**Kick-off: mobile mushroom packing robot**

A young company has harvesting lines running at its first farms, but people still trim and pack by hand at the end of each line. It needs packing machines in growers' hands this season. We plan 12 a year, as a mid-priced machine, and details will change after the first farms.

The machine rolls up to a line, docks, trims stems, fills and weighs punnets, and hands them out.

**Product**
- Caps 30 to 40 mm across on stems 12 to 16 mm thick and up to 60 mm long, handed over singly; at least 40 a minute.
- Up to 0.3 kg of mushrooms per lift.
- Punnets 140 x 115 x 70 mm for 250 g, loaded by hand in stacks.
- Waste goes into a standard 600 x 400 mm crate, 226 mm high, loaded to 200 N.

**The line**
- Caps arrive 1,175 mm above the floor.
- A post 70 mm wide stands at the line's end, its centre 155 mm beside the caps' path.
- One industrial connector of size 24B brings 230 V single phase at 16 A, data and air at 6 bar. Power is limited to 1,600 W.

**Moving and use**
- At most 2.5 m long, 1.25 m wide and 2.2 m high, to pass farm doors; at most 300 kg, to be pushed by two people.
- Operators will step on the frame beside the punnet supply: 100 kg.
- It must sense the line as it approaches. That sensor will be leant on: 100 N.
- Humid rooms, daily low-pressure rinsing. Electrical enclosure IP54.
- Two-channel emergency stop to EN 60204-1. Nobody may reach a moving cutter through a door.

Our own shop cuts, welds, machines and assembles. Suppliers offer casting, moulding, extrusion, forming, plastics fabrication, printing, coating and electronics.

# The design

## What the brief fixes

At an estimated 270 kg, with 20 kg in the crate, an uneven floor can leave the machine on two diagonal feet. A 100 kg person at one end of a low rail puts about 90 kg on the nearer foot, which then carries (290 / 2 + 90) x 9.81 = 2.3 kN.

At 12 a year, with changes expected, I avoid moulds, dies and castings.

Forty caps a minute is one every 1.5 s. Three per lift allows 4.5 s for a cycle.

## Fitting feed and punnets into 2.5 m

| Choice | Taken | Alternative and why it loses |
|---|---|---|
| Flow | Infeed above and beside two punnet lanes | In line: 280 dock + 920 infeed + 1,280 punnet belts + 260 rear = 2,740 mm, too long |
| Handling | Three-axis gantry under a hood | Jointed arm: from a post at a corner of the 500 x 345 mm field it reaches 607 mm, held at one end; a bridge is held at both |
| Caps | Carried on two belts, stems hanging between | Flat belt: stems lie at random, so one fixed cutter cannot trim them |
| Weighing | Scale at each filling place | Scale after filling: finds a light punnet when the head can no longer add to it |
| Frame | Welded stainless tube | Bolted slotted profile: the slots trap crumbs and rinse water |

The front legs lean 21 degrees. The feet stay forward while the top stands back, so the line's end reaches over them to a dock bar. A fork with a 72 mm slot and a 176 mm mouth centres the machine on the 70 mm post.

Punnets run from the rear stacks to the front. A pusher moves filled near-lane punnets onto the far belt, giving one exit.

## Keeping a small cap on the belts

The belts are 20 mm apart. Wear strips with a 17 mm slot centre each stem. A 30 mm cap with a 12 mm stem overlaps each belt by (30 - 20) / 2 = 5 mm, less (17 - 12) / 2 = 2.5 mm drift and 0.3 mm belt play. That leaves 2.2 mm, or 2.0 mm between the front idlers, where flanges 17.4 mm apart guide the stem instead. Centred by the belt gap alone, the stem could drift 4 mm and leave only 1 mm before belt play. A 16 mm gap would leave 13.4 mm between the pulley flanges and pinch a thick stem.

Two 130 mm discs, 122 mm between centres, overlap by 8 mm with 1 mm between their faces. They cut 16 mm below the cap seat. A foam wheel holds the cap down. A belt below takes the stems to the chute and crate.

The infeed falls 5 degrees, so a 60 mm stem clears the dock bar by about 7 mm.

## Force at each axis

Moving masses of 10.7, 4 and 0.8 kg are estimates; 0.3 kg of mushrooms adds to each. A lift cycle takes 0.2 + 0.2 + 0.6 + 0.6 + 0.8 + 0.6 = 3.0 s.

| Axis | Need | Available at rated torque |
|---|---|---|
| Long slide, 500 mm | 11 kg x 5.8 m/s2 = 64 N | 6 N m / 23.9 mm = 251 N through a 5:1 gear |
| Cross slide, 345 mm | 4.3 kg x 3.6 m/s2 = 15 N | 3.05 N m / 15.9 mm = 192 N through a 5:1 gear |
| Lift, 260 mm | 1.1 kg x (9.8 + 5.5) = 17 N | 0.32 N m x 2π / 10 mm x 0.85 = 171 N |
| Infeed | belt and bush friction, to be tested | 6 N m through a 50:1 worm |
| Cutters | to be tested on stems | 0.5 N m / 65 mm = 7.7 N each |
| Punnet belts | 18 full punnets x 2.5 N x 0.3 friction x 26 mm = 0.4 N m | 3.2 N m through a 25:1 worm |
| Denesters | to be tested with full stacks | 1.5 N m a lane, through a 2:1 belt |
| Pusher | one full punnet: 2.5 N x 0.3 friction = 0.8 N | 85 N after friction |

One 15 mm shaft drives a belt at both ends of the bridge. With half the torque at the far end it twists 3,000 x 583 / (77,000 x 4,970) = 0.0046 rad between the motor's pin and the far pulley's, or 0.11 mm at the belt. The 20 x 60 mm bridge runs on 15 mm profile rails with four blocks. At 1.5 m/s it brings 0.5 x 11 x 1.5² = 12 J to two 8 J buffers. A drive still pushing with its peak 500 N over their 12 mm stroke adds 6 J, and 18 J is more than they take: larger buffers, or less speed or force near the ends, must be settled before release.

The lift has a spring brake and a tray under its screw and belt. Its lower bearing takes the thrust; the upper one floats.

## A frame that people step on

Most tube is 50 x 50 x 1.5 mm; the legs, top rails and dock tube have 2 mm walls, the low rails 3 mm. At a corner the foot stands 210 mm outside the step in the frame, and a caster turned outward adds 50 mm: 2,300 x 260 / 4,430 = 135 MPa, against 210 MPa yield. A 100 kg person midway between the wheels gives 981 x 2,110 / 4 / 8,160 = 63 MPa in the low rail, with no help counted from the sill. Half of the machine's 270 kg, spread along the rail, adds 1,324 x 2,110 / 8 / 8,160 = 43 MPa. Together they leave a factor of 210 / 106 = 2 under a person, where 1.5 is usual. Walls of 1.5 mm would save about 7 kg but reach 106 x 8,160 / 4,430 = 195 MPa, a factor of 1.08.

The crate shelf covers the near low rail for 915 mm, and feet will land on its edge. The 1.5 mm sheet alone would be no step, so two 385 mm lengths of 40 mm square tube between the shelf's bearers carry the edge on the low rail.

Anyone on the step will reach for a hold. A 25 mm grab bar is welded into a folded 6 mm bracket on the post beside the magazine, about 1 m above the floor. With a person's whole weight hanging on it, the bracket's two arms bend at 981 / 2 x 59 / 264 = 110 MPa, against 210.

## Pieces without tooling

| Family | Material | Process and what it asks |
|---|---|---|
| Frame tubes | Stainless 304 | Sawn and TIG welded; square or mitred ends, one outside size |
| Covers, trays, cabinet, stands, grab bracket | Stainless 304, mostly 0.8 to 3 mm | Laser cut and folded; inner radius equals thickness |
| Lugs, pads, infeed bearers | Stainless 304, mostly 6 mm | Laser cut; flat outlines |
| Side plates, carriages, infeed bars | Aluminium 6061-T6, 10 mm | Laser cut or milled; rail grooves milled |
| Shafts and spindles | Stainless 303 | Turned or cut from ground bar |
| Belt drums, denester screws | Acetal | Turned; screw grooves cut as a helix |
| Wear strips, dock fork | HDPE | Routed |
| Doors and hatches | 5 mm polycarbonate | Routed flat |
| Blades | Stainless 420 | Laser cut, hardened, ground |

I buy casters, rails, ball screw, motors, belts, load cells, hinges, guard locks and electrical units.

## Leads, air and stopping

The connector feeds a 30 mA breaker, a 48 V drive supply and a 24 V control supply. Cables climb a riser on the far side. The lift motor's cable and the head's air tubes pass through two energy chains.

Stop buttons, dock switch and guard locks work in two channels. They open two contactors and vent the air. The locks stay shut until both cutters stand still.

## Building and washing

1. Weld the frame; fit cabinet and casters.
2. Slide the assembled punnet conveyor in from the front.
3. Lower in the infeed, then the gantry. Level the near side plate on shims and let the bridge align the far one.
4. Fit denesters and magazine, then leads, covers and doors.

With three leads unplugged, four screws free the blade boxes and tunnel together. The elastic punnet belts lift by hand. Four screws release the rear lid over the denesters.

## Verdict against the brief

| Target | Verdict |
|---|---|
| 12 a year, changes expected | Met: no dedicated tooling |
| 2.5 x 1.25 x 2.2 m | 2.28 x 1.10 x 1.97 m with caster pedals swung out; to be checked again with guard tunnels |
| 300 kg | Estimated at 270 kg with cables, before the front guard; to be weighed |
| 40 caps a minute | 60 from travel times, before vacuum dwell and punnet changes; to be tested |
| Cap and stem sizes | Least seat 2.0 mm on a centred stem; 40 mm caps touch at the infeed's 40 mm pitch. Off-centre stems and touching caps to be tested |
| 0.3 kg lift | Met by the lift drive; cup grip to be tested |
| 250 g punnets | Each lane has a 5 kg cell; accuracy to be tested |
| Crate, 200 N | Size met; shelf sheet to be tested |
| Post, cap height and connector | Met: 72 mm slot 155 mm beside the caps' path; belts start at 1,172 mm, 3 mm under the arriving caps; 24B housing |
| 1,600 W | 1,050 W of servo and brushless motors, 3 x 48 V x 3 A = 432 W of steppers and 120 W of controls would make 1,602 W before losses, but are not meant to run all at once. The controller must hold the motors to the planned 1,050 W, which makes 1,170 W with the controls; losses and peaks to be measured |
| 100 kg step | Not yet met: the low rails bear a person at 63 + 43 = 106 MPa against 210, and the shelf's edge stands on tube, but the open sheet behind that edge and the low tray beside the punnet supply are not worked out for a foot |
| 100 N on sensor | A laser distance sensor in the arm looks for the line. Doubler and gusset back the joint; both to be tested |
| Rinsing, IP54 | Sealed motors and gasketed cabinet; to be tested |
| Stop and cutter access | Not yet met: the open front lacks its guard. The front stop button, 266 mm up and 520 mm inside the near side, must move into easy reach, at least the 0.6 m up that EN 60204-1 asks. Two channels and locked doors provided; stopping to be tested |
| Mid-priced | Not costed |

Trade-offs remain. The open front relies on the line as its guard. A hand may still pass beside the line, so a fixed front guard must leave openings only for caps and punnets, each with a tunnel that keeps hands 850 mm from cutters and gantry. EN ISO 13857 asks that for openings over 40 and up to 120 mm, and the blades lie under 200 mm behind the infeed's mouth, the filling place about 300 mm behind the exit; the tunnels' room at the line must still be checked. Stems over 17 mm do not enter. With the crate out, a foot can also land behind the shelf's edge, on open 1.5 mm sheet with drains in it; that sheet has to be worked out for 100 kg. So has the low tray behind the near low rail, right beside the punnet supply: it is 1.5 mm sheet too, and its edge along that rail is free. The 8 mm tall punnet rods stand 550 mm above their collar and yield at about 210 x 50 / 550 = 19 N at the tip, so they guide punnets but cannot be leant on.

The model that follows still lacks the front guard, a front stop button within reach, and a shelf sheet and a low tray that bear a foot. All four keep people from harm, so it is not released without them.

design.py (build123d, millimetres) builds the pieces and their assembly, and ends with product, the parts list, where each made piece names the folder of its shop programs. Part 1 of 6:

FILE: design.py
"""Mobile mushroom packing machine. X runs from the slanted front to the rear, -Y is the near side, Z is up."""

import functools
import math
from collections import namedtuple

from build123d import *


X, Y, Z = Vector(1, 0, 0), Vector(0, 1, 0), Vector(0, 0, 1)
CUT = Mode.SUBTRACT
SIDES = (-1, 1)  # near, far
HOME = Location()

# Materials and their finish
STEEL = ("stainless steel 304", "bead-blasted stainless steel")
BRIGHT = ("stainless steel 304", "stainless steel")
SHAFT_STEEL = ("stainless steel 303", "stainless steel")
DARK_STEEL = ("stainless steel 304", "#3e3e3e paint")
GREEN_STEEL = ("stainless steel 304", "#718784 paint")
BLADE_STEEL = ("stainless steel 420", "stainless steel")
ALU = ("aluminium 6061-T6", "anodised aluminium")
BARE_ALU = ("aluminium 6061-T6", "aluminium")
GREEN_ALU = ("aluminium 6061-T6", "#718784 paint")
ACETAL = ("acetal (POM)", "white plastic")
WHITE_PE = ("HDPE", "white plastic")
BLUE_PE = ("HDPE", "#2b2bb5 plastic")
FOLDING_ALU = ("aluminium 5052-H32", "anodised aluminium")
GLAZING = ("PC", "clear")
LAMINATE = ("FR4", "green plastic")

SHEET, COVER, THIN, SKIN = 1.5, 1.2, 1, 0.8  # cabinet and trays; hood and covers; infill panels and chutes; pans that carry nothing
LUG = 6  # welded lugs and caps
PLATE = 10  # aluminium plates and bars
LEAD_IN = 0.5

SLIP = 0.04  # clearance of a shaft in its hub
END_PLAY = 0.3  # of a pair of bearings in their housing


def tan(degrees):
    return math.tan(math.radians(degrees))


def cos(degrees):
    return math.cos(math.radians(degrees))


def sin(degrees):
    return math.sin(math.radians(degrees))


def frame(origin, z, x=None):
    """A place: its origin, and where the piece's z and x point."""
    return Location(Plane(origin, x_dir=x, z_dir=z))


def corners(a, b):
    return [(i * a, j * b) for i in SIDES for j in SIDES]


def circle_of(diameter, count, first=45):
    return [(diameter / 2 * cos(first + k * 360 / count), diameter / 2 * sin(first + k * 360 / count)) for k in range(count)]


def both_sides(half):
    """A symmetric outline from its half on the positive side."""
    return [*half, *[(-u, v) for u, v in reversed(half)]]


# ---------------------------------------------------------------- Features, used inside BuildPart


def block(x0, x1, y0, y1, z0, z1, mode=Mode.ADD):
    with Locations(((x0 + x1) / 2, (y0 + y1) / 2, (z0 + z1) / 2)):
        Box(abs(x1 - x0), abs(y1 - y0), abs(z1 - z0), mode=mode)


def rod(d, start, way, length, mode=Mode.ADD):
    with Locations(frame(start, way)):
        Cylinder(d / 2, length, align=(Align.CENTER, Align.CENTER, Align.MIN), mode=mode)


def disc(d, z0, z1, mode=Mode.ADD, at=(0, 0)):
    rod(d, (*at, z0), Z, z1 - z0, mode)


def seat_bore(d, z0, z1, at=(0, 0)):
    """A bore with a lead-in at its top."""
    disc(d, z0, z1, CUT, at)
    with Locations((*at, z1 - LEAD_IN / 2)):
        Cone(d / 2, d / 2 + LEAD_IN, LEAD_IN, mode=CUT)


def across(axis, value):
    """The sketch plane across an axis, with the other two axes in their order, and the way along that axis."""
    return {"x": (Plane.YZ.offset(value), X), "y": (Plane.XZ.offset(-value), Y), "z": (Plane.XY.offset(value), Z)}[axis]


def prism(axis, lo, hi, outline, radius=0, mode=Mode.ADD):
    """An outline with rounded corners, extruded along an axis."""
    plane, way = across(axis, lo)
    with BuildSketch(plane) as sketch:
        Polygon(*outline, align=None)
        if radius:
            fillet(sketch.vertices(), radius)
    extrude(sketch.sketch, hi - lo, dir=way, mode=mode)


def rect(u0, u1, v0, v1):
    return [(u0, v0), (u1, v0), (u1, v1), (u0, v1)]


def slots(axis, lo, hi, spots, travel, wide, turn=0):
    """Slots through a plate."""
    plane, way = across(axis, lo)
    with BuildSketch(plane) as sketch:
        with Locations(*spots):
            SlotCenterToCenter(travel, wide, rotation=turn)
    extrude(sketch.sketch, hi - lo, dir=way, mode=CUT)


def hexagon(flats, z0, z1, mode=Mode.ADD):
    prism("z", z0, z1, circle_of(flats / cos(30), 6, 0), mode=mode)


def turned(profile, mode=Mode.ADD):
    """A profile of (radius, z), revolved about Z."""
    with BuildSketch(Plane.XZ) as sketch:
        Polygon(*profile, align=None)
    revolve(sketch.sketch, Axis.Z, mode=mode)


def folded(axis, lo, hi, line, thick=SHEET):
    """Sheet folded along a line, its metal on the left of it, with an inner radius of one thickness."""
    points = [Vector(*q) for q in line]
    ways = [(b - a).normalized() for a, b in zip(points, points[1:])]
    lefts = [Z.cross(w) for w in ways]
    shifts = [lefts[0], *[(a + b) / (1 + a.dot(b)) for a, b in zip(lefts, lefts[1:])], lefts[-1]]
    other = [q + s * thick for q, s in zip(points, shifts)]
    plane, way = across(axis, lo)
    with BuildSketch(plane) as sketch:
        Polygon(*[(q.X, q.Y) for q in points + other[::-1]], align=None)
        for k in range(1, len(points) - 1):
            outer, inner = (points[k], other[k]) if ways[k - 1].cross(ways[k]).Z > 0 else (other[k], points[k])
            fillet(sketch.vertices().sort_by_distance(inner)[0], thick)
            fillet(sketch.vertices().sort_by_distance(outer)[0], 2 * thick)
    extrude(sketch.sketch, hi - lo, dir=way)


# ---------------------------------------------------------------- Parts list

Piece = namedtuple("Piece", "entry places bodies")
PIECES = {}


def listed(name, entry, at, body):
    PIECES[name] = Piece(entry, at, [body] * len(at) if isinstance(body, str) else body)


def made(name, stuff, at=(HOME,), body="frame"):
    """A piece that the shop makes: its material, the place of each copy, and what each copy moves with."""
    listed(name, {"folder": name.lower().replace(" ", "_"), "material": stuff[0], "finish": stuff[1]}, at, body)


def bought(name, text, finish=None, material=None, grams=None, at=(HOME,), body="frame", **words):
    entry = {"bought": text, "finish": finish, "material": material, "grams": grams, **words}
    listed(name, {key: value for key, value in entry.items() if value is not None}, at, body)


def places(name):
    return PIECES[name].places


def copies(*names):
    """Copy names: a piece's name stands for all its copies."""
    return [copy for name in names for copy in ([f"{name}-{k + 1}" for k in range(len(places(name)))] if name in PIECES else [name])]


def parted(copy):
    name, _, number = copy.rpartition("-")
    return name, int(number) - 1


def place_of(copy):
    name, k = parted(copy)
    return places(name)[k]


def body_of(copy):
    name, k = parted(copy)
    return PIECES[name].bodies[k]


# ---------------------------------------------------------------- Hole series: each screw makes its holes in all that it holds

CAP, BUTTON, SUNK, GRUB, KNOB, OWN = "ISO4762", "ISO7380", "ISO10642", "ISO4026", "star knob", "own thread"
PIN, SEAT = "ISO8752", "own seat"  # a spring pin and a rivet nut: each grips in a plain hole of its own size
PIN_D, RIVET_D, RIVET_HEAD, RIVET_LONG = 4, 7, 9, 12
PITCH = {3: 0.5, 4: 0.7, 5: 0.8, 6: 1, 8: 1.25, 10: 1.5, 12: 1.75}
CLEARANCE = {3: 3.4, 4: 4.5, 5: 5.5, 6: 6.6, 8: 9}
CAP_HEAD = {3: 5.5, 4: 7, 5: 8.5, 6: 10, 8: 13}
BUTTON_HEAD = {4: 7.6, 5: 9.5, 6: 10.5}
SOCKET = {3: 2.5, 4: 3, 5: 4, 6: 5, 8: 6}
SUNK_HEAD = 2.24  # times the thread
DRILL_POINT = 0.3  # times the drill
ACCESS, PIN_ROOM = 40, 3  # how far a grub screw's hole runs outward, and a pin's beyond its ends

Screw = namedtuple("Screw", "kind d length pitch seat way stack grip")
Bore = namedtuple("Bore", "screw seat way tapped first")
SCREWS = []


def fix(screw, on, spots, way, *stack, grip=None, only=slice(None)):
    """Screws (kind, thread, length) at spots of each copy of the piece `on`, through a stack of pieces.

    The last of the stack is tapped, unless a nut sits `grip` behind the head. OWN is the first piece's own thread."""
    kind, d, length, *fine = screw
    stack = [(names,) if isinstance(names, str) else names for names in stack]
    for place in places(on)[only]:
        for spot in spots:
            seat = Plane(place * frame(spot, way))
            SCREWS.append(Screw(kind, d, length, fine[0] if fine else PITCH[d], tuple(seat.origin), tuple(seat.z_dir), stack, grip))


def thread(male, d, pitch, start, end):
    return {"male": male, "d": d, "pitch": pitch, "from": [round(v, 3) for v in start], "to": [round(v, 3) for v in end]}


def grub(hub, bore, z, *beyond, way=X, length=4):
    """An M4 grub screw in a hub, bearing on its shaft; pieces beyond it get a hole for the key."""
    fix((GRUB, 4, length), hub, [way * (bore / 2 + length) + Z * z], -way, *beyond, hub)


def pinned(hub, outside, z, shafts):
    """A spring pin across a hub and its shaft."""
    fix((PIN, PIN_D, outside, 0), hub, [(outside / 2, 0, z)], -X, hub, shafts)


def dowelled(on, spot, way, *stack, length=20):
    """A spring pin that locates one piece on the next."""
    fix((PIN, PIN_D, length, 0), on, [spot], way, *stack)


def riveted(screw, on, spots, way, *stack, tubes, grip):
    """Screws into rivet nuts, which sit flush in a tube's wall `grip` behind the heads."""
    fix(screw, on, spots, way, *stack, "Rivet nut")
    fix((SEAT, RIVET_D, 4, 0), on, [Vector(spot) + way * grip for spot in spots], way, "Rivet nut", tubes)


@functools.cache
def axes_of(copy):
    plane = Plane(place_of(copy))
    return [tuple(v) for v in (plane.origin, plane.x_dir, plane.y_dir, plane.z_dir)]


def seen_from(copy, screw):
    """A screw's seat and way in a copy's own coordinates."""
    origin, *axes = axes_of(copy)
    shift = [v - o for v, o in zip(screw.seat, origin)]
    return [[sum(a * v for a, v in zip(axis, vector)) for axis in axes] for vector in (shift, screw.way)]


def limits(shape):
    box = shape.bounding_box()
    return list(zip(box.min, box.max))


def passes(box, seat, way, length):
    return any(all(lo - 0.6 <= s + w * step <= hi + 0.6 for (lo, hi), s, w in zip(box, seat, way)) for step in range(-1, int(length) + 1))


def bores_of(name, box):
    """The screw holes of a piece, in its own coordinates."""
    found = {}
    for screw in SCREWS:
        for k, names in enumerate(screw.stack):
            if name in names and not (screw.kind in (OWN, SEAT) and k == 0):
                for seat, way in (seen_from(copy, screw) for copy in copies(name)):
                    if passes(box, seat, way, screw.length):
                        tapped = k == len(screw.stack) - 1 and screw.grip is None and screw.kind not in (PIN, SEAT)
                        key = tuple(round(v, 2) + 0.0 for v in (*seat, *way))
                        found.setdefault(key, Bore(screw, Vector(seat), Vector(way), tapped, k == 0))
    return list(found.values())


def clearance(d):
    return CLEARANCE.get(d, d + 0.5)


def plain_hole(hole):
    """The diameter of a hole that is not tapped, and that of its countersink if it has one."""
    kind, d = hole.screw[:2]
    return d if kind in (PIN, SEAT) else clearance(d), RIVET_HEAD if (kind, d) == (SEAT, RIVET_D) else SUNK_HEAD * d if kind == SUNK and hole.first else None


def tap_depths(screw):
    """From the head's seat: to the thread's end, and to the end of its drill's full diameter."""
    thread = screw.length + 2 * screw.pitch
    return thread, thread + 2 * screw.pitch


def screw_holes(builder, name):
    """Cuts the clearance holes, countersinks and tapped holes of a piece."""
    tools = []
    for hole in bores_of(name, limits(builder.part)):
        screw, r = hole.screw, hole.screw.d / 2
        if screw.kind == GRUB:
            steps = [(r, -ACCESS), (r, screw.length + 1)] if hole.tapped else [(clearance(screw.d) / 2, -ACCESS), (clearance(screw.d) / 2, 0)]
        elif hole.tapped:
            (thread, drill), core = tap_depths(screw), r - screw.pitch / 2
            tip = drill + 2 * core * DRILL_POINT
            blind = builder.part.is_inside(hole.seat + hole.way * (tip + 1.5))
            steps = [(r, 0), (r, thread), (core, thread), (core, drill), (0, tip)] if blind else [(r, 0), (r, tip + 1.5)]
        else:
            (wide, head), beyond = plain_hole(hole), PIN_ROOM if screw.kind == PIN else 0
            mouth = [(head / 2, 0), (wide / 2, (head - wide) / 2)] if head else [(wide / 2, -beyond)]
            steps = [*mouth, (wide / 2, screw.length + beyond)]
            if beyond and builder.part.is_inside(hole.seat + hole.way * (screw.length + beyond + 0.5)):
                steps.append((0, screw.length + beyond + wide * DRILL_POINT))
        outline = [(0, steps[0][1]), *steps, *([(0, steps[-1][1])] if steps[-1][0] else [])]
        section = Face(Wire.make_polygon([(radius, 0, depth) for radius, depth in outline]))
        tools.append(Solid.revolve(section, 360, Axis.Z).moved(frame(hole.seat, hole.way)))
    add(tools, mode=CUT)


def make_screw(kind, d, length):
    with BuildPart() as p:
        r, tip = d / 2, 0.12 * d
        shank = [(0, -length), (r - tip, -length), (r, tip - length)]
        if kind == CAP:
            turned([*shank, (r, 0), (CAP_HEAD[d] / 2, 0), (CAP_HEAD[d] / 2, 0.9 * d), (CAP_HEAD[d] / 2 - 0.08 * d, d), (0, d)])
            hexagon(SOCKET[d], 0.45 * d, d, CUT)
        elif kind == BUTTON:
            head = BUTTON_HEAD[d] / 2
            turned([*shank, (r, 0), (head, 0), (head, 0.08 * d), (0.86 * head, 0.27 * d), (0.62 * head, 0.45 * d), (0.42 * head, 0.55 * d), (0, 0.55 * d)])
            hexagon(0.6 * d, 0.12 * d, 0.55 * d, CUT)
        elif kind == SUNK:
            turned([*shank, (r, r - r * SUNK_HEAD), (r * SUNK_HEAD, 0), (0, 0)])
            hexagon(0.6 * d, -0.44 * d, 0, CUT)
        elif kind == GRUB:
            turned([*shank, (r, 0), (0, 0)])
            hexagon(r, -0.45 * d, 0, CUT)
        elif kind == PIN:
            turned([(0.6 * r, -length), *shank[1:], (r, -tip), (r - tip, 0), (0.6 * r, 0)])
        else:
            turned([*shank, (r, 0), (8, 0), (7, 16), (20, 22), (20, 28), (16, 31), (0, 31)])
            for spot in circle_of(48, 6):
                disc(14, 10, 32, CUT, spot)
    return p.part


def make_lock_nut():
    """ISO 7040 M5."""
    with BuildPart() as p:
        hexagon(8, 0, 4.7)
        turned([(0, 4.7), (3.75, 4.7), (3.2, 6.2), (0, 6.2)])
        disc(5, 0, 6.2, CUT)
    return p.part


def make_panel_nut(d):
    with BuildPart() as p:
        hexagon(d + 6, 0, 4)
        disc(d, 0, 4, CUT)
    return p.part


# ---------------------------------------------------------------- Frame: square tube, mitred and TIG welded

LENGTH, HALF_WIDTH = 2060, 440
TUBE, WALL, LIGHT_WALL, STEP_WALL, CORNER = 50, 2, 1.5, 3, 3  # people step on the low rails
HALF = TUBE / 2
SIDE_Y, INNER_Y = HALF_WIDTH - HALF, HALF_WIDTH - TUBE
LEAN = 21
LOW_Z, STUB_Z, SILL_Z, REAR_Z, TOP_Z = 125, 265, 620, 925, 1065  # centre lines of the rails
FOOT_Z, FOOT_PLATE, KNEE_Z = STUB_Z - HALF, 12, 415
DROP_X, MID_POST_X, STEP_X = 235, 1385, 1435
LOW_TOP, SILL_TOP, RAIL_TOP = LOW_Z + HALF, SILL_Z + HALF, TOP_Z + HALF
LOW_CROSS_X = 740
SILL_CROSS_X = (350, 1020, 1500, 1850, LENGTH - HALF)
BROW_Z = 1005  # the cross tube between the slanted legs
CENTRE_RAIL_Y = -25
HALF_TURN = Pos(LENGTH, 0, 0) * Rot(0, 0, 180)  # takes a front piece to the rear


def leg_x(z, inward):
    """Where a slanted leg is at a height, so far inward from its front face."""
    return inward / cos(LEAN) + (z - KNEE_Z) * tan(LEAN)


KNEE = (HALF, KNEE_Z - HALF * tan(LEAN / 2))
SHOULDER = (leg_x(TOP_Z, HALF), TOP_Z)
BROW = Pos(leg_x(BROW_Z, HALF), 0, BROW_Z) * Rot(0, LEAN, 0)


def tube(length, start=0, end=0, w=TUBE, h=TUBE, wall=WALL):
    """Box tube along X; its ends are bevelled about the centre line."""
    with BuildSketch(Plane.YZ.offset(-h)) as section:
        RectangleRounded(w, h, CORNER)
        RectangleRounded(w - 2 * wall, h - 2 * wall, max(CORNER - wall, 0.5), mode=CUT)
    extrude(section.sketch, length + 2 * h)
    prism("y", -w, w, [(-h * tan(start), -h), (length - h * tan(end), -h), (length + h * tan(end), h), (h * tan(start), h)], mode=Mode.INTERSECT)


def in_sides(node, heading, sides=SIDES):
    """A member of the side frames: it starts at a node (x, z) and heads so many degrees above +X."""
    return [Pos(node[0], s * SIDE_Y, node[1]) * Rot(0, -heading, 0) for s in sides]


def at_both_ends(front):
    return [*front, *[HALF_TURN * place for place in reversed(front)]]


def crosswise(x, z, y=-INNER_Y):
    return Pos(x, y, z) * Rot(0, 0, 90)


made("Front foot", STEEL, in_sides((HALF, FOOT_Z + FOOT_PLATE), 90))


def make_front_foot():
    with BuildPart() as p:
        tube(KNEE[1] - FOOT_Z - FOOT_PLATE, 0, LEAN / 2)
    return p.part


made("Slanted leg", STEEL, in_sides(KNEE, 90 - LEAN))


def make_slanted_leg():
    with BuildPart() as p:
        tube(math.dist(KNEE, SHOULDER), -LEAN / 2, (90 - LEAN) / 2)
    return p.part


made("Top rail", STEEL, in_sides(SHOULDER, 0))


def make_top_rail():
    with BuildPart() as p:
        tube(STEP_X - SHOULDER[0], (LEAN - 90) / 2, 45)
        screw_holes(p, "Top rail")
    return p.part


made("Drop post", STEEL, at_both_ends(in_sides((DROP_X, STUB_Z), -90)) + in_sides((STEP_X, TOP_Z), -90))


def make_drop_post():
    with BuildPart() as p:
        tube(STUB_Z - LOW_Z, -45, -45, wall=LIGHT_WALL)
    return p.part


made("Rear rail", STEEL, in_sides((STEP_X, REAR_Z), 0))


def make_rear_rail():
    with BuildPart() as p:
        tube(LENGTH - HALF - STEP_X, 45, 45, wall=LIGHT_WALL)
        screw_holes(p, "Rear rail")
    return p.part


made("Rear leg", STEEL, in_sides((LENGTH - HALF, REAR_Z), -90))


def make_rear_leg():
    with BuildPart() as p:
        tube(REAR_Z - FOOT_Z - FOOT_PLATE, -45, 0)
    return p.part


made("Stub rail", STEEL, at_both_ends(in_sides((TUBE, STUB_Z), 0)))


def make_stub_rail():
    with BuildPart() as p:
        tube(DROP_X - TUBE, 0, 45, wall=LIGHT_WALL)
    return p.part


made("Low rail", STEEL, in_sides((DROP_X, LOW_Z), 0))


def make_low_rail():
    with BuildPart() as p:
        tube(LENGTH - 2 * DROP_X, 45, -45, wall=STEP_WALL)
    return p.part


SILL_X = leg_x(SILL_Z, TUBE)
made("Near sill", STEEL, in_sides((SILL_X, SILL_Z), 0, [-1]))


def make_near_sill():
    with BuildPart() as p:
        tube(LENGTH - TUBE - SILL_X, LEAN, 0, wall=LIGHT_WALL)
        screw_holes(p, "Near sill")
    return p.part


made("Far sill", STEEL, in_sides((SILL_X, SILL_Z), 0, [1]))


def make_far_sill():
    with BuildPart() as p:
        tube(LENGTH - TUBE - SILL_X, LEAN, 0, wall=LIGHT_WALL)
        screw_holes(p, "Far sill")
    return p.part


made("Mid post", STEEL, in_sides((MID_POST_X, SILL_TOP), 90))


def make_mid_post():
    with BuildPart() as p:
        tube(TOP_Z - SILL_Z - TUBE, wall=LIGHT_WALL)
    return p.part


PLAIN_CROSS = [(LENGTH - DROP_X, LOW_Z), *[(x, SILL_Z) for x in SILL_CROSS_X[1:]], (STEP_X, TOP_Z)]
made("Cross tube", STEEL, [BROW * crosswise(0, 0), *[crosswise(x, z) for x, z in PLAIN_CROSS]])


def make_cross_tube():
    with BuildPart() as p:
        tube(2 * INNER_Y, wall=LIGHT_WALL)
    return p.part


made("Dock tube", STEEL, [crosswise(DROP_X, LOW_Z)])


def make_dock_tube():
    with BuildPart() as p:
        tube(2 * INNER_Y)
        screw_holes(p, "Dock tube")
    return p.part


made("Cabinet tube", STEEL, [crosswise(LOW_CROSS_X, LOW_Z)])


def make_cabinet_tube():
    with BuildPart() as p:
        tube(2 * INNER_Y, wall=LIGHT_WALL)
        screw_holes(p, "Cabinet tube")
    return p.part


made("Bulkhead tube", STEEL, [crosswise(SILL_CROSS_X[0], SILL_Z)])


def make_bulkhead_tube():
    with BuildPart() as p:
        tube(2 * INNER_Y, wall=LIGHT_WALL)
        screw_holes(p, "Bulkhead tube")
    return p.part


made("Tail tube", STEEL, [crosswise(LENGTH - HALF, REAR_Z)])


def make_tail_tube():
    with BuildPart() as p:
        tube(2 * INNER_Y, wall=LIGHT_WALL)
        screw_holes(p, "Tail tube")
    return p.part


made("Front centre rail", STEEL, [Pos(DROP_X + HALF, CENTRE_RAIL_Y, LOW_Z)])


def make_front_centre_rail():
    with BuildPart() as p:
        tube(LOW_CROSS_X - DROP_X - TUBE, wall=LIGHT_WALL)
    return p.part


made("Rear centre rail", STEEL, [Pos(LOW_CROSS_X + HALF, CENTRE_RAIL_Y, LOW_Z)])


def make_rear_centre_rail():
    with BuildPart() as p:
        tube(LENGTH - DROP_X - LOW_CROSS_X - TUBE, wall=LIGHT_WALL)
    return p.part


FEET = [(x, s * SIDE_Y, FOOT_Z) for x in (HALF, LENGTH - HALF) for s in SIDES]
made("Foot plate", STEEL, [Pos(*foot) for foot in FEET])


def make_foot_plate():
    with BuildPart() as p:
        block(-HALF, HALF, -HALF, HALF, 0, FOOT_PLATE)
        screw_holes(p, "Foot plate")
    return p.part


PANEL_Z = (STUB_Z + HALF, SILL_Z - HALF)
PANEL_Y = HALF_WIDTH - CORNER


def corner_panel():
    folded("z", *PANEL_Z, [(TUBE, -PANEL_Y), (DROP_X + HALF, -PANEL_Y), (DROP_X + HALF, -INNER_Y - CORNER)], THIN)


def slanted_panel():
    corner_panel()
    prism("y", -HALF_WIDTH, -INNER_Y, [(leg_x(PANEL_Z[0], TUBE), PANEL_Z[0]), (leg_x(SILL_TOP, TUBE), SILL_TOP), (0, SILL_TOP)], mode=CUT)


made("Near front panel", STEEL)


def make_near_front_panel():
    with BuildPart() as p:
        slanted_panel()
    return p.part


made("Far front panel", STEEL)


def make_far_front_panel():
    with BuildPart() as p:
        slanted_panel()
        mirror(about=Plane.XZ, mode=Mode.REPLACE)
    return p.part


made("Rear panel", STEEL, [Pos(LENGTH, 0, sum(PANEL_Z)) * Rot(0, 180, 0), HALF_TURN])


def make_rear_panel():
    with BuildPart() as p:
        corner_panel()
    return p.part


made("End panel", STEEL, [Pos(LENGTH - TUBE + CORNER, 0, 0)])


def make_end_panel():
    with BuildPart() as p:
        block(0, SKIN, -INNER_Y, INNER_Y, SILL_TOP, REAR_Z - HALF)
    return p.part


made("Floor pan", STEEL, [Pos(0, 0, SILL_Z - HALF)])


def make_floor_pan():
    with BuildPart() as p:
        step, wide, narrow = LENGTH - DROP_X - TUBE, INNER_Y + 10, INNER_Y - 2
        side = [(SILL_CROSS_X[1], wide), (step, wide), (step, narrow), (LENGTH - TUBE - 5, narrow)]
        prism("z", -SKIN, 0, side + [(x, -y) for x, y in side[::-1]], 5)
        prism("z", -SKIN, 0, rect(WASTE_X[1], WASTE_X[2], *WASTE_Y), 5, CUT)
    return p.part


# Grab bar for whoever stands on the low rail, on the post beside the magazine
GRAB_D, GRAB_OUT, GRAB_Z, GRAB_HALF = 25, 65, (925, 1085), HALF - CORNER
made("Grab bracket", STEEL, [Pos(STEP_X, -HALF_WIDTH, 0)])


def make_grab_bracket():
    with BuildPart() as p:
        (low, high), end = GRAB_Z, -GRAB_OUT - 21
        folded("x", -GRAB_HALF, GRAB_HALF, [(end, low), (0, low), (0, high), (end, high)], LUG)
        prism("z", low - 5, high + 5, rect(-GRAB_HALF, GRAB_HALF, end, HALF), 10, mode=Mode.INTERSECT)
        disc(GRAB_D + 0.2, low, high, CUT, (0, -GRAB_OUT))
    return p.part


made("Grab bar", BRIGHT, [Pos(STEP_X, -HALF_WIDTH - GRAB_OUT, 0)])


def make_grab_bar():
    with BuildPart() as p:
        disc(GRAB_D, *GRAB_Z)
    return p.part


# Casters: stem, fork with brake pedal, and wheel are one bought unit
WHEEL_D, WHEEL_W, TRAIL = 160, 42, 50
CASTER = "swivel caster 160 with total brake and M12 stem, stainless, 300 kg"
CASTER_HEADINGS = (50, -45, 135, 135)
CASTERS = [Pos(*foot) * Rot(0, 0, heading) for foot, heading in zip(FEET, CASTER_HEADINGS)]
AXLE = Pos(TRAIL, 0, WHEEL_D / 2 - FOOT_Z) * Rot(90, 0, 0)
SWIVELS, WHEELS = ([f"{word} {k}" for k in (1, 2, 3, 4)] for word in ("swivel", "wheel"))
bought("Caster stem", CASTER, "stainless steel", "stainless steel 304", 250, CASTERS)


def make_caster_stem():
    with BuildPart() as p:
        turned([(0, 15), (6, 15), (6, 0), (14, 0), (14, -30), (24, -30), (24, -33.9), (14, -33.9), (14, -42), (22, -42), (22, -48), (0, -48)])
        hexagon(36, -14, 0)
    return p.part


bought("Caster fork", CASTER, "#dcdad0 plastic", "PA6-GF30", 750, CASTERS, SWIVELS)


def make_caster_fork():
    with BuildPart() as p:
        low = WHEEL_D / 2 - FOOT_Z
        turned([(0, -34), (40, -34), (46, -42), (46, -68), (0, -68)])
        prism("y", -32, 32, [(-34, -45), (60, -48), (92, -78), (TRAIL + 18, low - 18), (TRAIL - 14, low - 18), (-34, -80)], 10)
        prism("y", -22, 22, [(60, -52), (100, -56), (135, -70), (135, -78), (98, -70), (60, -70)], 2)
        rod(WHEEL_D + 12, (TRAIL, -WHEEL_W / 2 - 2.1, low), Y, WHEEL_W + 4.2, CUT)
        rod(20, (TRAIL, -38, low), Y, 76)
        disc(28.1, -42, -33, CUT)
        disc(44.2, -48.1, -41.9, CUT)
    return p.part


bought("Caster wheel", CASTER, "#a9aaad plastic", "PA6", 700, [place * AXLE for place in CASTERS], WHEELS)


def make_caster_wheel():
    with BuildPart() as p:
        r, w = WHEEL_D / 2, WHEEL_W / 2
        half = [(10.05, w + 2), (20, w + 2), (24, w - 8), (r - 22, w - 8), (r - 17, w), (r, w)]
        turned([*half, *[(u, -v) for u, v in reversed(half)]])
        fillet([edge for edge in p.edges().filter_by(GeomType.CIRCLE) if edge.radius > r - 1], 10)
    return p.part


fix((OWN, 12, 15), "Caster stem", [(0, 0, 0)], Z, "Caster stem", "Foot plate")

# Shelf and crate
BEARER = 40
SHELF_X, SHELF_Y = (705, 1620), (-432, 30)
SHELF_Z = LOW_TOP + BEARER + SHEET
BEARER_X = (LOW_CROSS_X, 1165, 1590)  # evenly spaced, for two equal edge tubes
BEARER_Y = SHELF_Y[0] + 3.5  # clears the bend of the shelf's lip, and keeps the edge tubes off the cabinet tube
CRATE, CRATE_AT = (600, 400, 226), (1150, -185, SHELF_Z)
CRATE_WALL, CRATE_HOLE, CRATE_PITCH = 8, 11, 30
made("Shelf bearer", STEEL, [crosswise(x, LOW_TOP + BEARER / 2, BEARER_Y) for x in BEARER_X])


def make_shelf_bearer():
    with BuildPart() as p:
        tube(SHELF_Y[1] - BEARER_Y, w=BEARER, h=BEARER, wall=LIGHT_WALL)
    return p.part


made("Edge tube", STEEL, [Pos(x + BEARER / 2, BEARER_Y + BEARER / 2, LOW_TOP + BEARER / 2) for x in BEARER_X[:2]])


def make_edge_tube():
    """It carries the shelf's edge on the low rail, where feet land."""
    with BuildPart() as p:
        tube(BEARER_X[1] - BEARER_X[0] - BEARER, w=BEARER, h=BEARER, wall=LIGHT_WALL)
    return p.part


made("Shelf", STEEL)


def make_shelf():
    with BuildPart() as p:
        folded("x", *SHELF_X, [(SHELF_Y[1], SHELF_Z), (SHELF_Y[0], SHELF_Z), (SHELF_Y[0], SHELF_Z - 15)])
        for x in (1010, 1310):
            for y in (-290, -185, -80):
                prism("z", SHELF_Z - SHEET, SHELF_Z, rect(x - 115, x + 115, y - 38, y + 38), 12, CUT)  # drains under the crate
    return p.part


made("Crate guide", STEEL, [Pos(*CRATE_AT) * Rot(0, 0, turn) * Pos(CRATE[0] / 2 + 5, 0, 0) for turn in (180, 0)])


def make_crate_guide():
    with BuildPart() as p:
        folded("y", -185, 185, [(0, 36), (0, 0), (25, 0)])
    return p.part


made("Low tray", STEEL)


def make_low_tray():
    with BuildPart() as p:
        prism("z", LOW_TOP, LOW_TOP + SHEET, rect(SHELF_X[1], LENGTH - DROP_X + 10, -INNER_Y, CENTRE_RAIL_Y + 10), 3)
    return p.part


bought("Crate", "perforated Euro crate 600 x 400", "#b0403f plastic", "HDPE", 1900, [Pos(*CRATE_AT)], prop=True)


def make_crate():
    with BuildPart() as p:
        a, b, high = CRATE[0] / 2, CRATE[1] / 2, CRATE[2]
        prism("z", 0, high, rect(-a, a, -b, b), 5)
        block(CRATE_WALL - a, a - CRATE_WALL, CRATE_WALL - b, b - CRATE_WALL, 4, high, CUT)
        with BuildSketch(Plane.XZ):
            with Locations((0, high / 2)), GridLocations(CRATE_PITCH, CRATE_PITCH, 19, 7):
                Rectangle(CRATE_HOLE, CRATE_HOLE)
        extrude(amount=b, both=True, mode=CUT)
        with BuildSketch(Plane.YZ):
            with Locations((0, high / 2 - CRATE_PITCH)), GridLocations(CRATE_PITCH, CRATE_PITCH, 12, 5):
                Rectangle(CRATE_HOLE, CRATE_HOLE)
            with Locations((0, high - 36)):
                RectangleRounded(120, 32, 12)
        extrude(amount=a, both=True, mode=CUT)
    return p.part


# Docking: a fork centres the machine on the line's post, and the end of the line rests on a bar; its stems pass over the bar
FORK_AT, FORK_T = (DROP_X, -55, LOW_TOP), 20
FORK = [(v, u) for u, v in both_sides([(128, 25), (128, -150), (112, -182), (88, -182), (36, -70), (36, -12)])]
made("Dock fork", BLUE_PE, [Pos(*FORK_AT)])


def make_dock_fork():
    with BuildPart() as p:
        prism("z", 0, FORK_T, FORK, 10)
        screw_holes(p, "Dock fork")
    return p.part


made("Fork plate", STEEL, [Pos(*FORK_AT) * Pos(0, 0, FORK_T)])


def make_fork_plate():
    with BuildPart() as p:
        prism("z", 0, SHEET, FORK, 10)
        screw_holes(p, "Fork plate")
    return p.part


riveted((BUTTON, 5, 35), "Fork plate", [(0, y, SHEET) for y in (-105, -60, 60, 105)], -Z, "Fork plate", "Dock fork", tubes="Dock tube", grip=SHEET + FORK_T)
BAR_FOOT, BAR_Y = BROW * Pos(-18, 0, HALF), 262
made("Dock bar bracket", STEEL, [BAR_FOOT * Pos(0, s * BAR_Y, 0) for s in SIDES])


def make_dock_bar_bracket():
    with BuildPart() as p:
        prism("x", 0, PLATE, [(-38, 0), (38, 0), (38, 66), (30, 74), (-30, 74), (-38, 66)])
        screw_holes(p, "Dock bar bracket")
    return p.part


made("Dock bar", STEEL, [BAR_FOOT])


def make_dock_bar():
    with BuildPart() as p:
        prism("x", -LUG, 0, both_sides([(BAR_Y - 36, 44), (BAR_Y - 28, 14), (BAR_Y + 32, 14), (BAR_Y + 32, 74)]), 3)
        screw_holes(p, "Dock bar")
    return p.part


fix((CAP, 8, 16), "Dock bar", [(-LUG, s * BAR_Y + y, 44 + z) for s in SIDES for y, z in corners(15, 15)], X, "Dock bar", "Dock bar bracket")
bought("Dock switch", "coded guard switch 24 V, two channels, IP67; its actuator is on the line", "#8b8d8f plastic", "PBT-GF30", 60, [BAR_FOOT * Pos(0, 120, 59)])


def make_dock_switch():
    with BuildPart() as p:
        prism("x", 0, 16, rect(-35, 35, -13, 13), 3)  # looks up at the line's end: undocked, nothing runs
        screw_holes(p, "Dock switch")
    return p.part


fix((SUNK, 4, 16), "Dock switch", [(-LUG, s * 25, 0) for s in SIDES], X, "Dock bar", "Dock switch")


# ---------------------------------------------------------------- Hood

HOOD_X, HOOD_Y, RIDGE_Y, EAVE_Z, RIDGE_Z = (258, 1450), 398, 145, 1245, 1402
HOOD_LINE = [(HOOD_Y, RAIL_TOP), (HOOD_Y, EAVE_Z), (RIDGE_Y, RIDGE_Z)]
ROOF_PITCH = math.degrees(math.atan2(RIDGE_Z - EAVE_Z, HOOD_Y - RIDGE_Y))
WINDOW_LOW, WINDOW_HIGH = 45, 258  # up the slope from the eave
WINDOWS = [
    [(305, WINDOW_LOW), (925, WINDOW_LOW), (700, WINDOW_HIGH), (305, WINDOW_HIGH)],
    [(790, WINDOW_HIGH), (1015, WINDOW_LOW), (1015, WINDOW_HIGH)],
    [(1070, WINDOW_LOW), (1295, WINDOW_HIGH), (1070, WINDOW_HIGH)],
    [(1155, WINDOW_LOW), (1380, WINDOW_LOW), (1380, WINDOW_HIGH)],
]
HOOD_SCREW_X, HOOD_SCREW_Z = [312 + 270 * k for k in range(5)], 1125
ARCH = both_sides([(INNER_Y - 1, TOP_Z - 20), (INNER_Y - 1, RAIL_TOP), *HOOD_LINE])
ARCH_OPENING = both_sides([(320, TOP_Z - HALF), (320, 1218), (158, 1322)])
BOX_X, BOX_Y, BOX_HIGH, BOX_TAPER = (320, 402), 141, 72, 6
ARM_PORT, ARM_PORT_D, GROMMET_ROOM = (-218, 1334), 16, 26  # for the lead of the line sensor


def on_roof(side, x, up, out=0):
    """A place on a slope: so far up from the eave and out of the sheet; its y points down the slope."""
    rise, normal = Vector(0, -side * cos(ROOF_PITCH), sin(ROOF_PITCH)), Vector(0, side * sin(ROOF_PITCH), cos(ROOF_PITCH))
    return frame(Vector(x, side * HOOD_Y, EAVE_Z) + rise * up + normal * out, normal, X * side)


made("Hood", STEEL)


def make_hood():
    with BuildPart() as p:
        folded("x", *HOOD_X, both_sides(HOOD_LINE), COVER)
        for side in SIDES:
            with BuildSketch(Plane(on_roof(side, 0, 0))) as windows:
                for window in WINDOWS:
                    Polygon(*[(side * x, -up) for x, up in window[::-side]], align=None)
                fillet(windows.vertices(), 2)
            extrude(amount=2 * SHEET, both=True, mode=CUT)
        prism("z", RIDGE_Z - 2 * SHEET, RIDGE_Z, rect(BOX_X[0] + 12, BOX_X[1] - 12, 8 - BOX_Y, BOX_Y - 8), 5, CUT)  # into the control box
        screw_holes(p, "Hood")
    return p.part


made("Hood arch", STEEL, [Pos(HOOD_X[0] - SHEET, 0, 0)])


def make_hood_arch():
    with BuildPart() as p:
        prism("x", 0, SHEET, ARCH)
        prism("x", 0, SHEET, ARCH_OPENING, mode=CUT)
        rod(ARM_PORT_D, (0, *ARM_PORT), X, SHEET, CUT)
    return p.part


made("Hood end", STEEL, [Pos(HOOD_X[1], 0, 0)])


def make_hood_end():
    with BuildPart() as p:
        prism("x", 0, THIN, both_sides(HOOD_LINE))
        prism("x", 0, THIN, ARCH_OPENING, mode=CUT)
    return p.part


made("Hood strip", STEEL, [Pos(0, s * (HOOD_Y + SHEET / 2), 0) for s in SIDES])


def make_hood_strip():
    with BuildPart() as p:
        prism("y", -SHEET / 2, SHEET / 2, rect(HOOD_X[0] + 16, HOOD_X[1] - 20, RAIL_TOP + 3, HOOD_SCREW_Z + 18), 2)
        screw_holes(p, "Hood strip")
    return p.part


COVER_LUG_HIGH = HOOD_SCREW_Z - RAIL_TOP
COVER_X, COVER_SIDE, COVER_LUG_X, REAR_LID_Z = (STEP_X + HALF + THIN, LENGTH), -300, (1560, 1940), (1150, 1280)
HOOD_LUGS = [Pos(x, s * (HOOD_Y - COVER), RAIL_TOP) * Rot(0, 0, 90 - 90 * s) for s in SIDES for x in HOOD_SCREW_X]
made("Cover lug", STEEL, HOOD_LUGS + [Pos(x, HALF_WIDTH - COVER, REAR_Z + HALF) for x in COVER_LUG_X])


def cover_lug():
    prism("y", -LUG, 0, both_sides([(15, 0), (15, COVER_LUG_HIGH + 6), (9, COVER_LUG_HIGH + 12)]))


def make_cover_lug():
    with BuildPart() as p:
        cover_lug()
        screw_holes(p, "Cover lug")
    return p.part


fix((BUTTON, 5, 10), "Cover lug", [(0, COVER + SHEET, COVER_LUG_HIGH)], -Y, "Hood strip", "Hood", "Cover lug", only=slice(len(HOOD_LUGS)))
fix((BUTTON, 5, 10), "Cover lug", [(0, COVER, COVER_LUG_HIGH)], -Y, "Rear cover", "Cover lug", only=slice(len(HOOD_LUGS), None))

# Control box on the ridge, and the arm that looks for the harvesting line
BOX_LINE = both_sides([(BOX_Y, RIDGE_Z), (BOX_Y - BOX_TAPER, RIDGE_Z + BOX_HIGH)])
BOX_TOP = Pos(sum(BOX_X) / 2, 0, RIDGE_Z + BOX_HIGH)
AERIAL_Y, RADIO_Y, RADIO = 116, -14, (52, 80, 30)
START_AT, RESET_AT, VENT_AT = (0, 48), (-14, -82), (-80, RIDGE_Z + 22)
ARM_X, ARM_Y, ARM_Z, ARM_SECTION, ARM_PLATE = -62, -225, 1352, (50, 70), 3
ARM_ROOT = HOOD_X[0] - SHEET - ARM_PLATE
made("Control box", STEEL)


def make_control_box():
    with BuildPart() as p:
        folded("x", *BOX_X, BOX_LINE)
        screw_holes(p, "Control box")
    return p.part


made("Control box face", STEEL, [Pos(BOX_X[0] - SHEET, 0, 0), Pos(BOX_X[1], 0, 0)])


def make_control_box_face():
    with BuildPart() as p:
        prism("x", 0, SHEET, BOX_LINE)
        screw_holes(p, "Control box face")
    return p.part


bought("Vent plug", "membrane vent plug M12 x 1.5, IP67", "black plastic", "PA6", 3, [frame((BOX_X[0] - SHEET, *VENT_AT), -X), frame((BOX_X[1] + SHEET, *VENT_AT), X)])


def make_vent_plug():
    with BuildPart() as p:
        turned([(0, -7), (6, -7), (6, 0), (8, 0), (8, 2), (6.5, 3.5), (0, 3.5)])
    return p.part


bought("Aerial", "WLAN aerial 2.4 GHz with M8 bulkhead socket", "dark grey plastic", "ABS", 25, [BOX_TOP * Pos(0, s * AERIAL_Y, 0) for s in SIDES])


def make_aerial():
    with BuildPart() as p:
        turned([(0, -8), (4, -8), (4, 0), (6, 0), (6, 22), (7, 24), (7, 40), (4, 56), (3, 108), (0, 110)])
    return p.part


def push_button(collar):
    turned([(0, -30), (10, -30), (10, -14), (11, -14), (11, 0), (collar, 0), (collar, 3), (collar - 6, 6), (0, 7)])


bought("Start button", "lit flush push button 22 mm, green, 24 V", "#8fca8f plastic", "PC", 40, [BOX_TOP * Pos(*START_AT, 0)])


def make_start_button():
    with BuildPart() as p:
        push_button(20)
    return p.part


bought("Reset button", "flush push button 22 mm, 24 V", "#c4c4c2 plastic", "PC", 35, [BOX_TOP * Pos(*RESET_AT, 0)])


def make_reset_button():
    with BuildPart() as p:
        push_button(15)
    return p.part


fix((OWN, 12, 7, 1.5), "Vent plug", [(0, 0, 0)], -Z, "Vent plug", "Control box face", grip=SHEET)
fix((OWN, 8, 8, 0.75), "Aerial", [(0, 0, 0)], -Z, "Aerial", "Control box", grip=SHEET)
for name in ("Start button", "Reset button"):
    fix((OWN, 22, 14, 1.5), name, [(0, 0, 0)], -Z, name, "Control box", grip=SHEET)
bought("Radio module", "WLAN bridge and field bus station 24 V, with through terminals for the hood's safety circuit", "grey plastic", "PC-ABS V0", 160, [BOX_TOP * Pos(0, RADIO_Y, -SHEET)])


def make_radio_module():
    with BuildPart() as p:
        prism("z", -RADIO[2], 0, rect(-RADIO[0] / 2, RADIO[0] / 2, -RADIO[1] / 2, RADIO[1] / 2), 4)
        screw_holes(p, "Radio module")
    return p.part


fix((BUTTON, 4, 8), "Radio module", [(0, s * 30, SHEET) for s in SIDES], -Z, "Control box", "Radio module")
made("Sensor arm", STEEL, [Pos(ARM_X, ARM_Y, ARM_Z)])


def make_sensor_arm():
    with BuildPart() as p:
        tube(ARM_ROOT - ARM_X, w=ARM_SECTION[0], h=ARM_SECTION[1])
        screw_holes(p, "Sensor arm")
    return p.part


made("Sensor arm plate", STEEL, [Pos(ARM_ROOT, ARM_Y, ARM_Z)])


def make_sensor_arm_plate():
    with BuildPart() as p:
        prism("x", 0, ARM_PLATE, [(-72, -48), (-72, 12), (-28, 12), (-28, 37), (45, 37), (45, -37), (20, -48)], 2)
        rod(GROMMET_ROOM, (0, ARM_PORT[0] - ARM_Y, ARM_PORT[1] - ARM_Z), X, ARM_PLATE, CUT)
    return p.part


GUSSET_Y, GUSSET_PORT = 5 - RIDGE_Y, (296, 1372)
made("Arch doubler", STEEL, [Pos(HOOD_X[0], 0, 0)])


def make_arch_doubler():
    with BuildPart() as p:
        prism("x", 0, LUG, [(GUSSET_Y, 1325), (GUSSET_Y, 1398), (-148, 1398), (-260, 1328), (-260, 1262), (-160, 1325)])  # takes a push on the sensor arm to the gusset
        rod(GROMMET_ROOM, (0, *ARM_PORT), X, LUG, CUT)
    return p.part


made("Arch gusset", STEEL, [Pos(0, GUSSET_Y, 0)])


def make_arch_gusset():
    with BuildPart() as p:
        prism("y", 0, SHEET, [(HOOD_X[0], 1325), (HOOD_X[0] + 20, 1325), (BOX_X[1], RIDGE_Z - 12), (BOX_X[1], RIDGE_Z - COVER), (HOOD_X[0], RIDGE_Z - COVER)])
        rod(ARM_PORT_D, (GUSSET_PORT[0], 0, GUSSET_PORT[1]), Y, SHEET, CUT)
    return p.part


bought("Grommet", "open grommet for a 16 hole in 1.5 sheet", "black rubber", "rubber EPDM", None, [frame((HOOD_X[0] - SHEET, *ARM_PORT), X), frame((GUSSET_PORT[0], GUSSET_Y, GUSSET_PORT[1]), Y)])


def make_grommet():
    with BuildPart() as p:
        r = ARM_PORT_D / 2
        turned([(5, -2), (r, -2), (r + 1.5, 0), (r, 0), (r, SHEET), (r + 1.5, SHEET), (r, SHEET + 2), (5, SHEET + 2)])
    return p.part


bought("Line sensor", "laser distance sensor 24 V, IP67", "#9a9a98 plastic", "ABS", 120, [Pos(ARM_X, ARM_Y, ARM_Z)])


def make_line_sensor():
    with BuildPart() as p:
        w, h = ARM_SECTION[0] / 2 - WALL - 0.5, ARM_SECTION[1] / 2 - WALL
        prism("x", 1, 60, rect(-w, w, -h, h - 0.5), 3)
        rod(26, (1, 0, 0), X, 2, CUT)
        screw_holes(p, "Line sensor")
    return p.part


fix((BUTTON, 4, 8), "Sensor arm", [(x, 0, -ARM_SECTION[1] / 2) for x in (15, 45)], Z, "Sensor arm", "Line sensor")


# ---------------------------------------------------------------- Rear cover

COVER_FOOT, COVER_TOP, STEP_TOP = REAR_Z + HALF, 1406, 1113
COVER_LINE = [(HALF_WIDTH, COVER_FOOT), (HALF_WIDTH, 1297), (270, COVER_TOP), (-178, COVER_TOP), (COVER_SIDE, 1318), (COVER_SIDE, STEP_TOP)]
STEP_LINE = [(-285, STEP_TOP), (-346, STEP_TOP), (-HALF_WIDTH, 1047), (-HALF_WIDTH, COVER_FOOT)]
COVER_OUTLINE = COVER_LINE + STEP_LINE[1:]
MAGAZINE_OPENING = rect(1545, 1830, -169, 225)
COVER_SLOPE = (Vector(0, *COVER_LINE[3]) - Vector(0, *COVER_LINE[4])).normalized()
SEAM, SEAM_GAP, REAR_LID_GAP = 14, 1, 4  # the lid's seam, down the slope from the ridge; the gap under the lid


def down_slope(distance):
    return tuple(Vector(0, *COVER_LINE[3]) - COVER_SLOPE * distance)[1:]


made("Rear cover", STEEL)


def make_rear_cover():
    with BuildPart() as p:
        folded("x", *COVER_X, [*COVER_LINE[:4], down_slope(SEAM)], COVER)
        prism("z", COVER_TOP - 2 * SHEET, COVER_TOP, MAGAZINE_OPENING, 8, CUT)
        screw_holes(p, "Rear cover")
    return p.part


made("Rear lid", STEEL)


def make_rear_lid():
    """A fixed guard: with its four screws out it lifts off by the handle, and the denesters lie open."""
    with BuildPart() as p:
        folded("x", COVER_X[0] + SEAM_GAP, COVER_X[1] - SEAM_GAP, [down_slope(SEAM + SEAM_GAP), COVER_LINE[4], (COVER_SIDE, STEP_TOP + REAR_LID_GAP)], COVER)
        screw_holes(p, "Rear lid")
    return p.part


# Two lugs stand on the partition, and two on the lid against the rear wall
made("Lid lug", STEEL, [frame((x, COVER_SIDE + COVER, z), way, Z) for x, way in zip(COVER_X, (X, Y)) for z in REAR_LID_Z])


def make_lid_lug():
    with BuildPart() as p:
        cover_lug()
        screw_holes(p, "Lid lug")
    return p.part


for wall, thick, pair in (("Rear lid", COVER, slice(2)), ("Rear wall", THIN, slice(2, 4))):
    fix((BUTTON, 5, 10), "Lid lug", [(0, thick, COVER_LUG_HIGH)], -Y, wall, "Lid lug", only=pair)
made("Step cover", STEEL)


def make_step_cover():
    with BuildPart() as p:
        folded("x", *COVER_X, STEP_LINE, COVER)
    return p.part


made("Rear wall", STEEL, [Pos(LENGTH, 0, 0)])


def make_rear_wall():
    with BuildPart() as p:
        prism("x", 0, THIN, COVER_OUTLINE + [(-HALF_WIDTH, REAR_Z - 15), (HALF_WIDTH, REAR_Z - 15)])
        screw_holes(p, "Rear wall")
    return p.part


made("Partition", STEEL, [Pos(STEP_X + HALF, 0, 0)])


def make_partition():
    with BuildPart() as p:
        prism("x", 0, THIN, [(HALF_WIDTH, TOP_Z - 20), *COVER_OUTLINE[1:-1]])
        prism("x", 0, THIN, rect(-255, 300, RAIL_TOP + 25, 1310), 20, CUT)  # to reach the denesters
    return p.part


riveted((BUTTON, 5, 12), "Rear wall", [(THIN, y, REAR_Z) for y in (-330, -110, 110, 330)], -X, "Rear wall", tubes="Tail tube", grip=THIN)


# ---------------------------------------------------------------- Doors and hatches

PANE = 5
HINGE_W, HINGE_LEAF, HINGE_HIGH, HINGE_HOLE, KNUCKLE, PANE_GAP = 60, 30, PANE + 6, 18, 12, 4
DOOR_HINGE_X = [308 + 515 * k for k in range(4)]
HATCH_HINGE_X, HATCH_HINGE_UP, HATCH_SWING = (538, 1178), 264, 130
HATCH_X, HATCH_LOW = (286, 1430), 32
DOORS, HATCHES = ["near door", "far door"], ["near hatch", "far hatch"]
DOOR_HINGE = "torque hinge 3 N m, 60 x 60, for a 5 mm pane, stainless"  # four hold a door of 8 N m
HATCH_HINGE = "torque hinge 3 N m, 60 x 60, for a 5 mm pane, with a stop at 130 degrees, stainless"  # two hold a hatch of 2 N m


def on_side(side, x, z, out=0):
    """A place on the frame's outside; its y points up."""
    return frame((x, side * (HALF_WIDTH + out), z), Y * side, X * -side)


DOOR_HINGES = [on_side(s, x, SILL_TOP) for s in SIDES for x in DOOR_HINGE_X]
HATCH_HINGES = [on_roof(s, x, HATCH_HINGE_UP) for s in SIDES for x in HATCH_HINGE_X]


def each(names, count):
    return [name for name in names for _ in range(count)]


def hinge_base():
    w = HINGE_W / 2
    prism("z", 0, HINGE_HIGH, rect(-w, w, -HINGE_LEAF, -1), 4)
    rod(KNUCKLE, (-w, 0, HINGE_HIGH), X, HINGE_W)
    rod(KNUCKLE + 1, (-12.1, 0, HINGE_HIGH), X, 24.2, CUT)
    rod(6, (-w, 0, HINGE_HIGH), X, HINGE_W)


def hinge_leaf():
    w = HINGE_W / 2
    prism("z", PANE, HINGE_HIGH, rect(-w, w, KNUCKLE / 2 + 0.5, HINGE_LEAF), 4)
    block(-12, 12, 0, KNUCKLE, PANE, HINGE_HIGH)
    rod(KNUCKLE, (-12, 0, HINGE_HIGH), X, 24)
    rod(6.06, (-12, 0, HINGE_HIGH), X, 24, CUT)


bought("Door hinge base", DOOR_HINGE, "stainless steel", "stainless steel 316", 70, DOOR_HINGES)


def make_door_hinge_base():
    with BuildPart() as p:
        hinge_base()
        screw_holes(p, "Door hinge base")
    return p.part


bought("Door hinge leaf", DOOR_HINGE, "stainless steel", "stainless steel 316", 55, DOOR_HINGES, each(DOORS, 4))


def make_door_hinge_leaf():
    with BuildPart() as p:
        hinge_leaf()
        screw_holes(p, "Door hinge leaf")
    return p.part


bought("Hatch hinge base", HATCH_HINGE, "stainless steel", "stainless steel 316", 75, HATCH_HINGES)


def make_hatch_hinge_base():
    with BuildPart() as p:
        hinge_base()
        stop = [(r * cos(HATCH_SWING), HINGE_HIGH + r * sin(HATCH_SWING)) for r in (7, 12)]
        prism("x", -10, 10, [*stop, (-11, stop[1][1]), (-11, HINGE_HIGH - 1), (-7, HINGE_HIGH - 1)])
        screw_holes(p, "Hatch hinge base")
    return p.part


bought("Hatch hinge leaf", HATCH_HINGE, "stainless steel", "stainless steel 316", 55, HATCH_HINGES, each(HATCHES, 2))

def make_hatch_hinge_leaf():
    with BuildPart() as p:
        hinge_leaf()
        screw_holes(p, "Hatch hinge leaf")
    return p.part


made("Side door", GLAZING, [Pos(0, s * (HALF_WIDTH + PANE / 2), 0) for s in SIDES], DOORS)


def make_side_door():
    with BuildPart() as p:
        low, high, step = SILL_TOP + PANE_GAP, TOP_Z - 10, REAR_Z - 10
        outline = [(leg_x(low, 36), low), (LENGTH - 32, low), (LENGTH - 32, step), (MID_POST_X + 10, step), (MID_POST_X + 10, high), (leg_x(high, 36), high)]
        prism("y", -PANE / 2, PANE / 2, outline, 8)
        screw_holes(p, "Side door")
    return p.part


HATCH_MIDDLE = sum(HATCH_HINGE_X) / 2
made("Hatch", GLAZING, [on_roof(s, HATCH_MIDDLE, HATCH_HINGE_UP) for s in SIDES], HATCHES)


def make_hatch():
    with BuildPart() as p:
        half = HATCH_MIDDLE - HATCH_X[0]
        prism("z", 0, PANE, rect(-half, half, PANE_GAP, HATCH_HINGE_UP - HATCH_LOW), 8)
        screw_holes(p, "Hatch")
    return p.part


BASE_SPOTS, LEAF_SPOTS = ([(s * HINGE_HOLE, way * HINGE_HOLE, HINGE_HIGH) for s in SIDES] for way in SIDES)
riveted((SUNK, 5, 25), "Door hinge base", BASE_SPOTS, -Z, "Door hinge base", tubes=("Near sill", "Far sill"), grip=HINGE_HIGH)
fix((SUNK, 5, 20), "Door hinge leaf", LEAF_SPOTS, -Z, "Door hinge leaf", "Side door", grip=HINGE_HIGH)
fix((SUNK, 5, 20), "Hatch hinge base", BASE_SPOTS, -Z, "Hatch hinge base", "Hood", grip=HINGE_HIGH + COVER)
fix((SUNK, 5, 20), "Hatch hinge leaf", LEAF_SPOTS, -Z, "Hatch hinge leaf", "Hatch", grip=HINGE_HIGH)

DOOR_GRIP, SMALL_GRIP = 200, 110
DOOR_HANDLES = [(835, 1012), (1680, 876)]
COVER_HANDLE = frame(Vector(1780, *COVER_LINE[4]) + COVER_SLOPE * 45, X.cross(COVER_SLOPE), X)


def bow_handle(span, high=38):
    a = span / 2
    prism("y", -11, 11, both_sides([(a + 11, 0), (a + 11, high - 8), (a + 2, high)]))
    prism("y", -11, 11, rect(10 - a, a - 10, -20, high - 11), 8, CUT)


bought("Door handle", "bow handle, holes 200 apart, M5", "#e4e4e4 plastic", "PA6-GF30", 95, [on_side(s, x, z, PANE) for s in SIDES for x, z in DOOR_HANDLES], each(DOORS, 2))
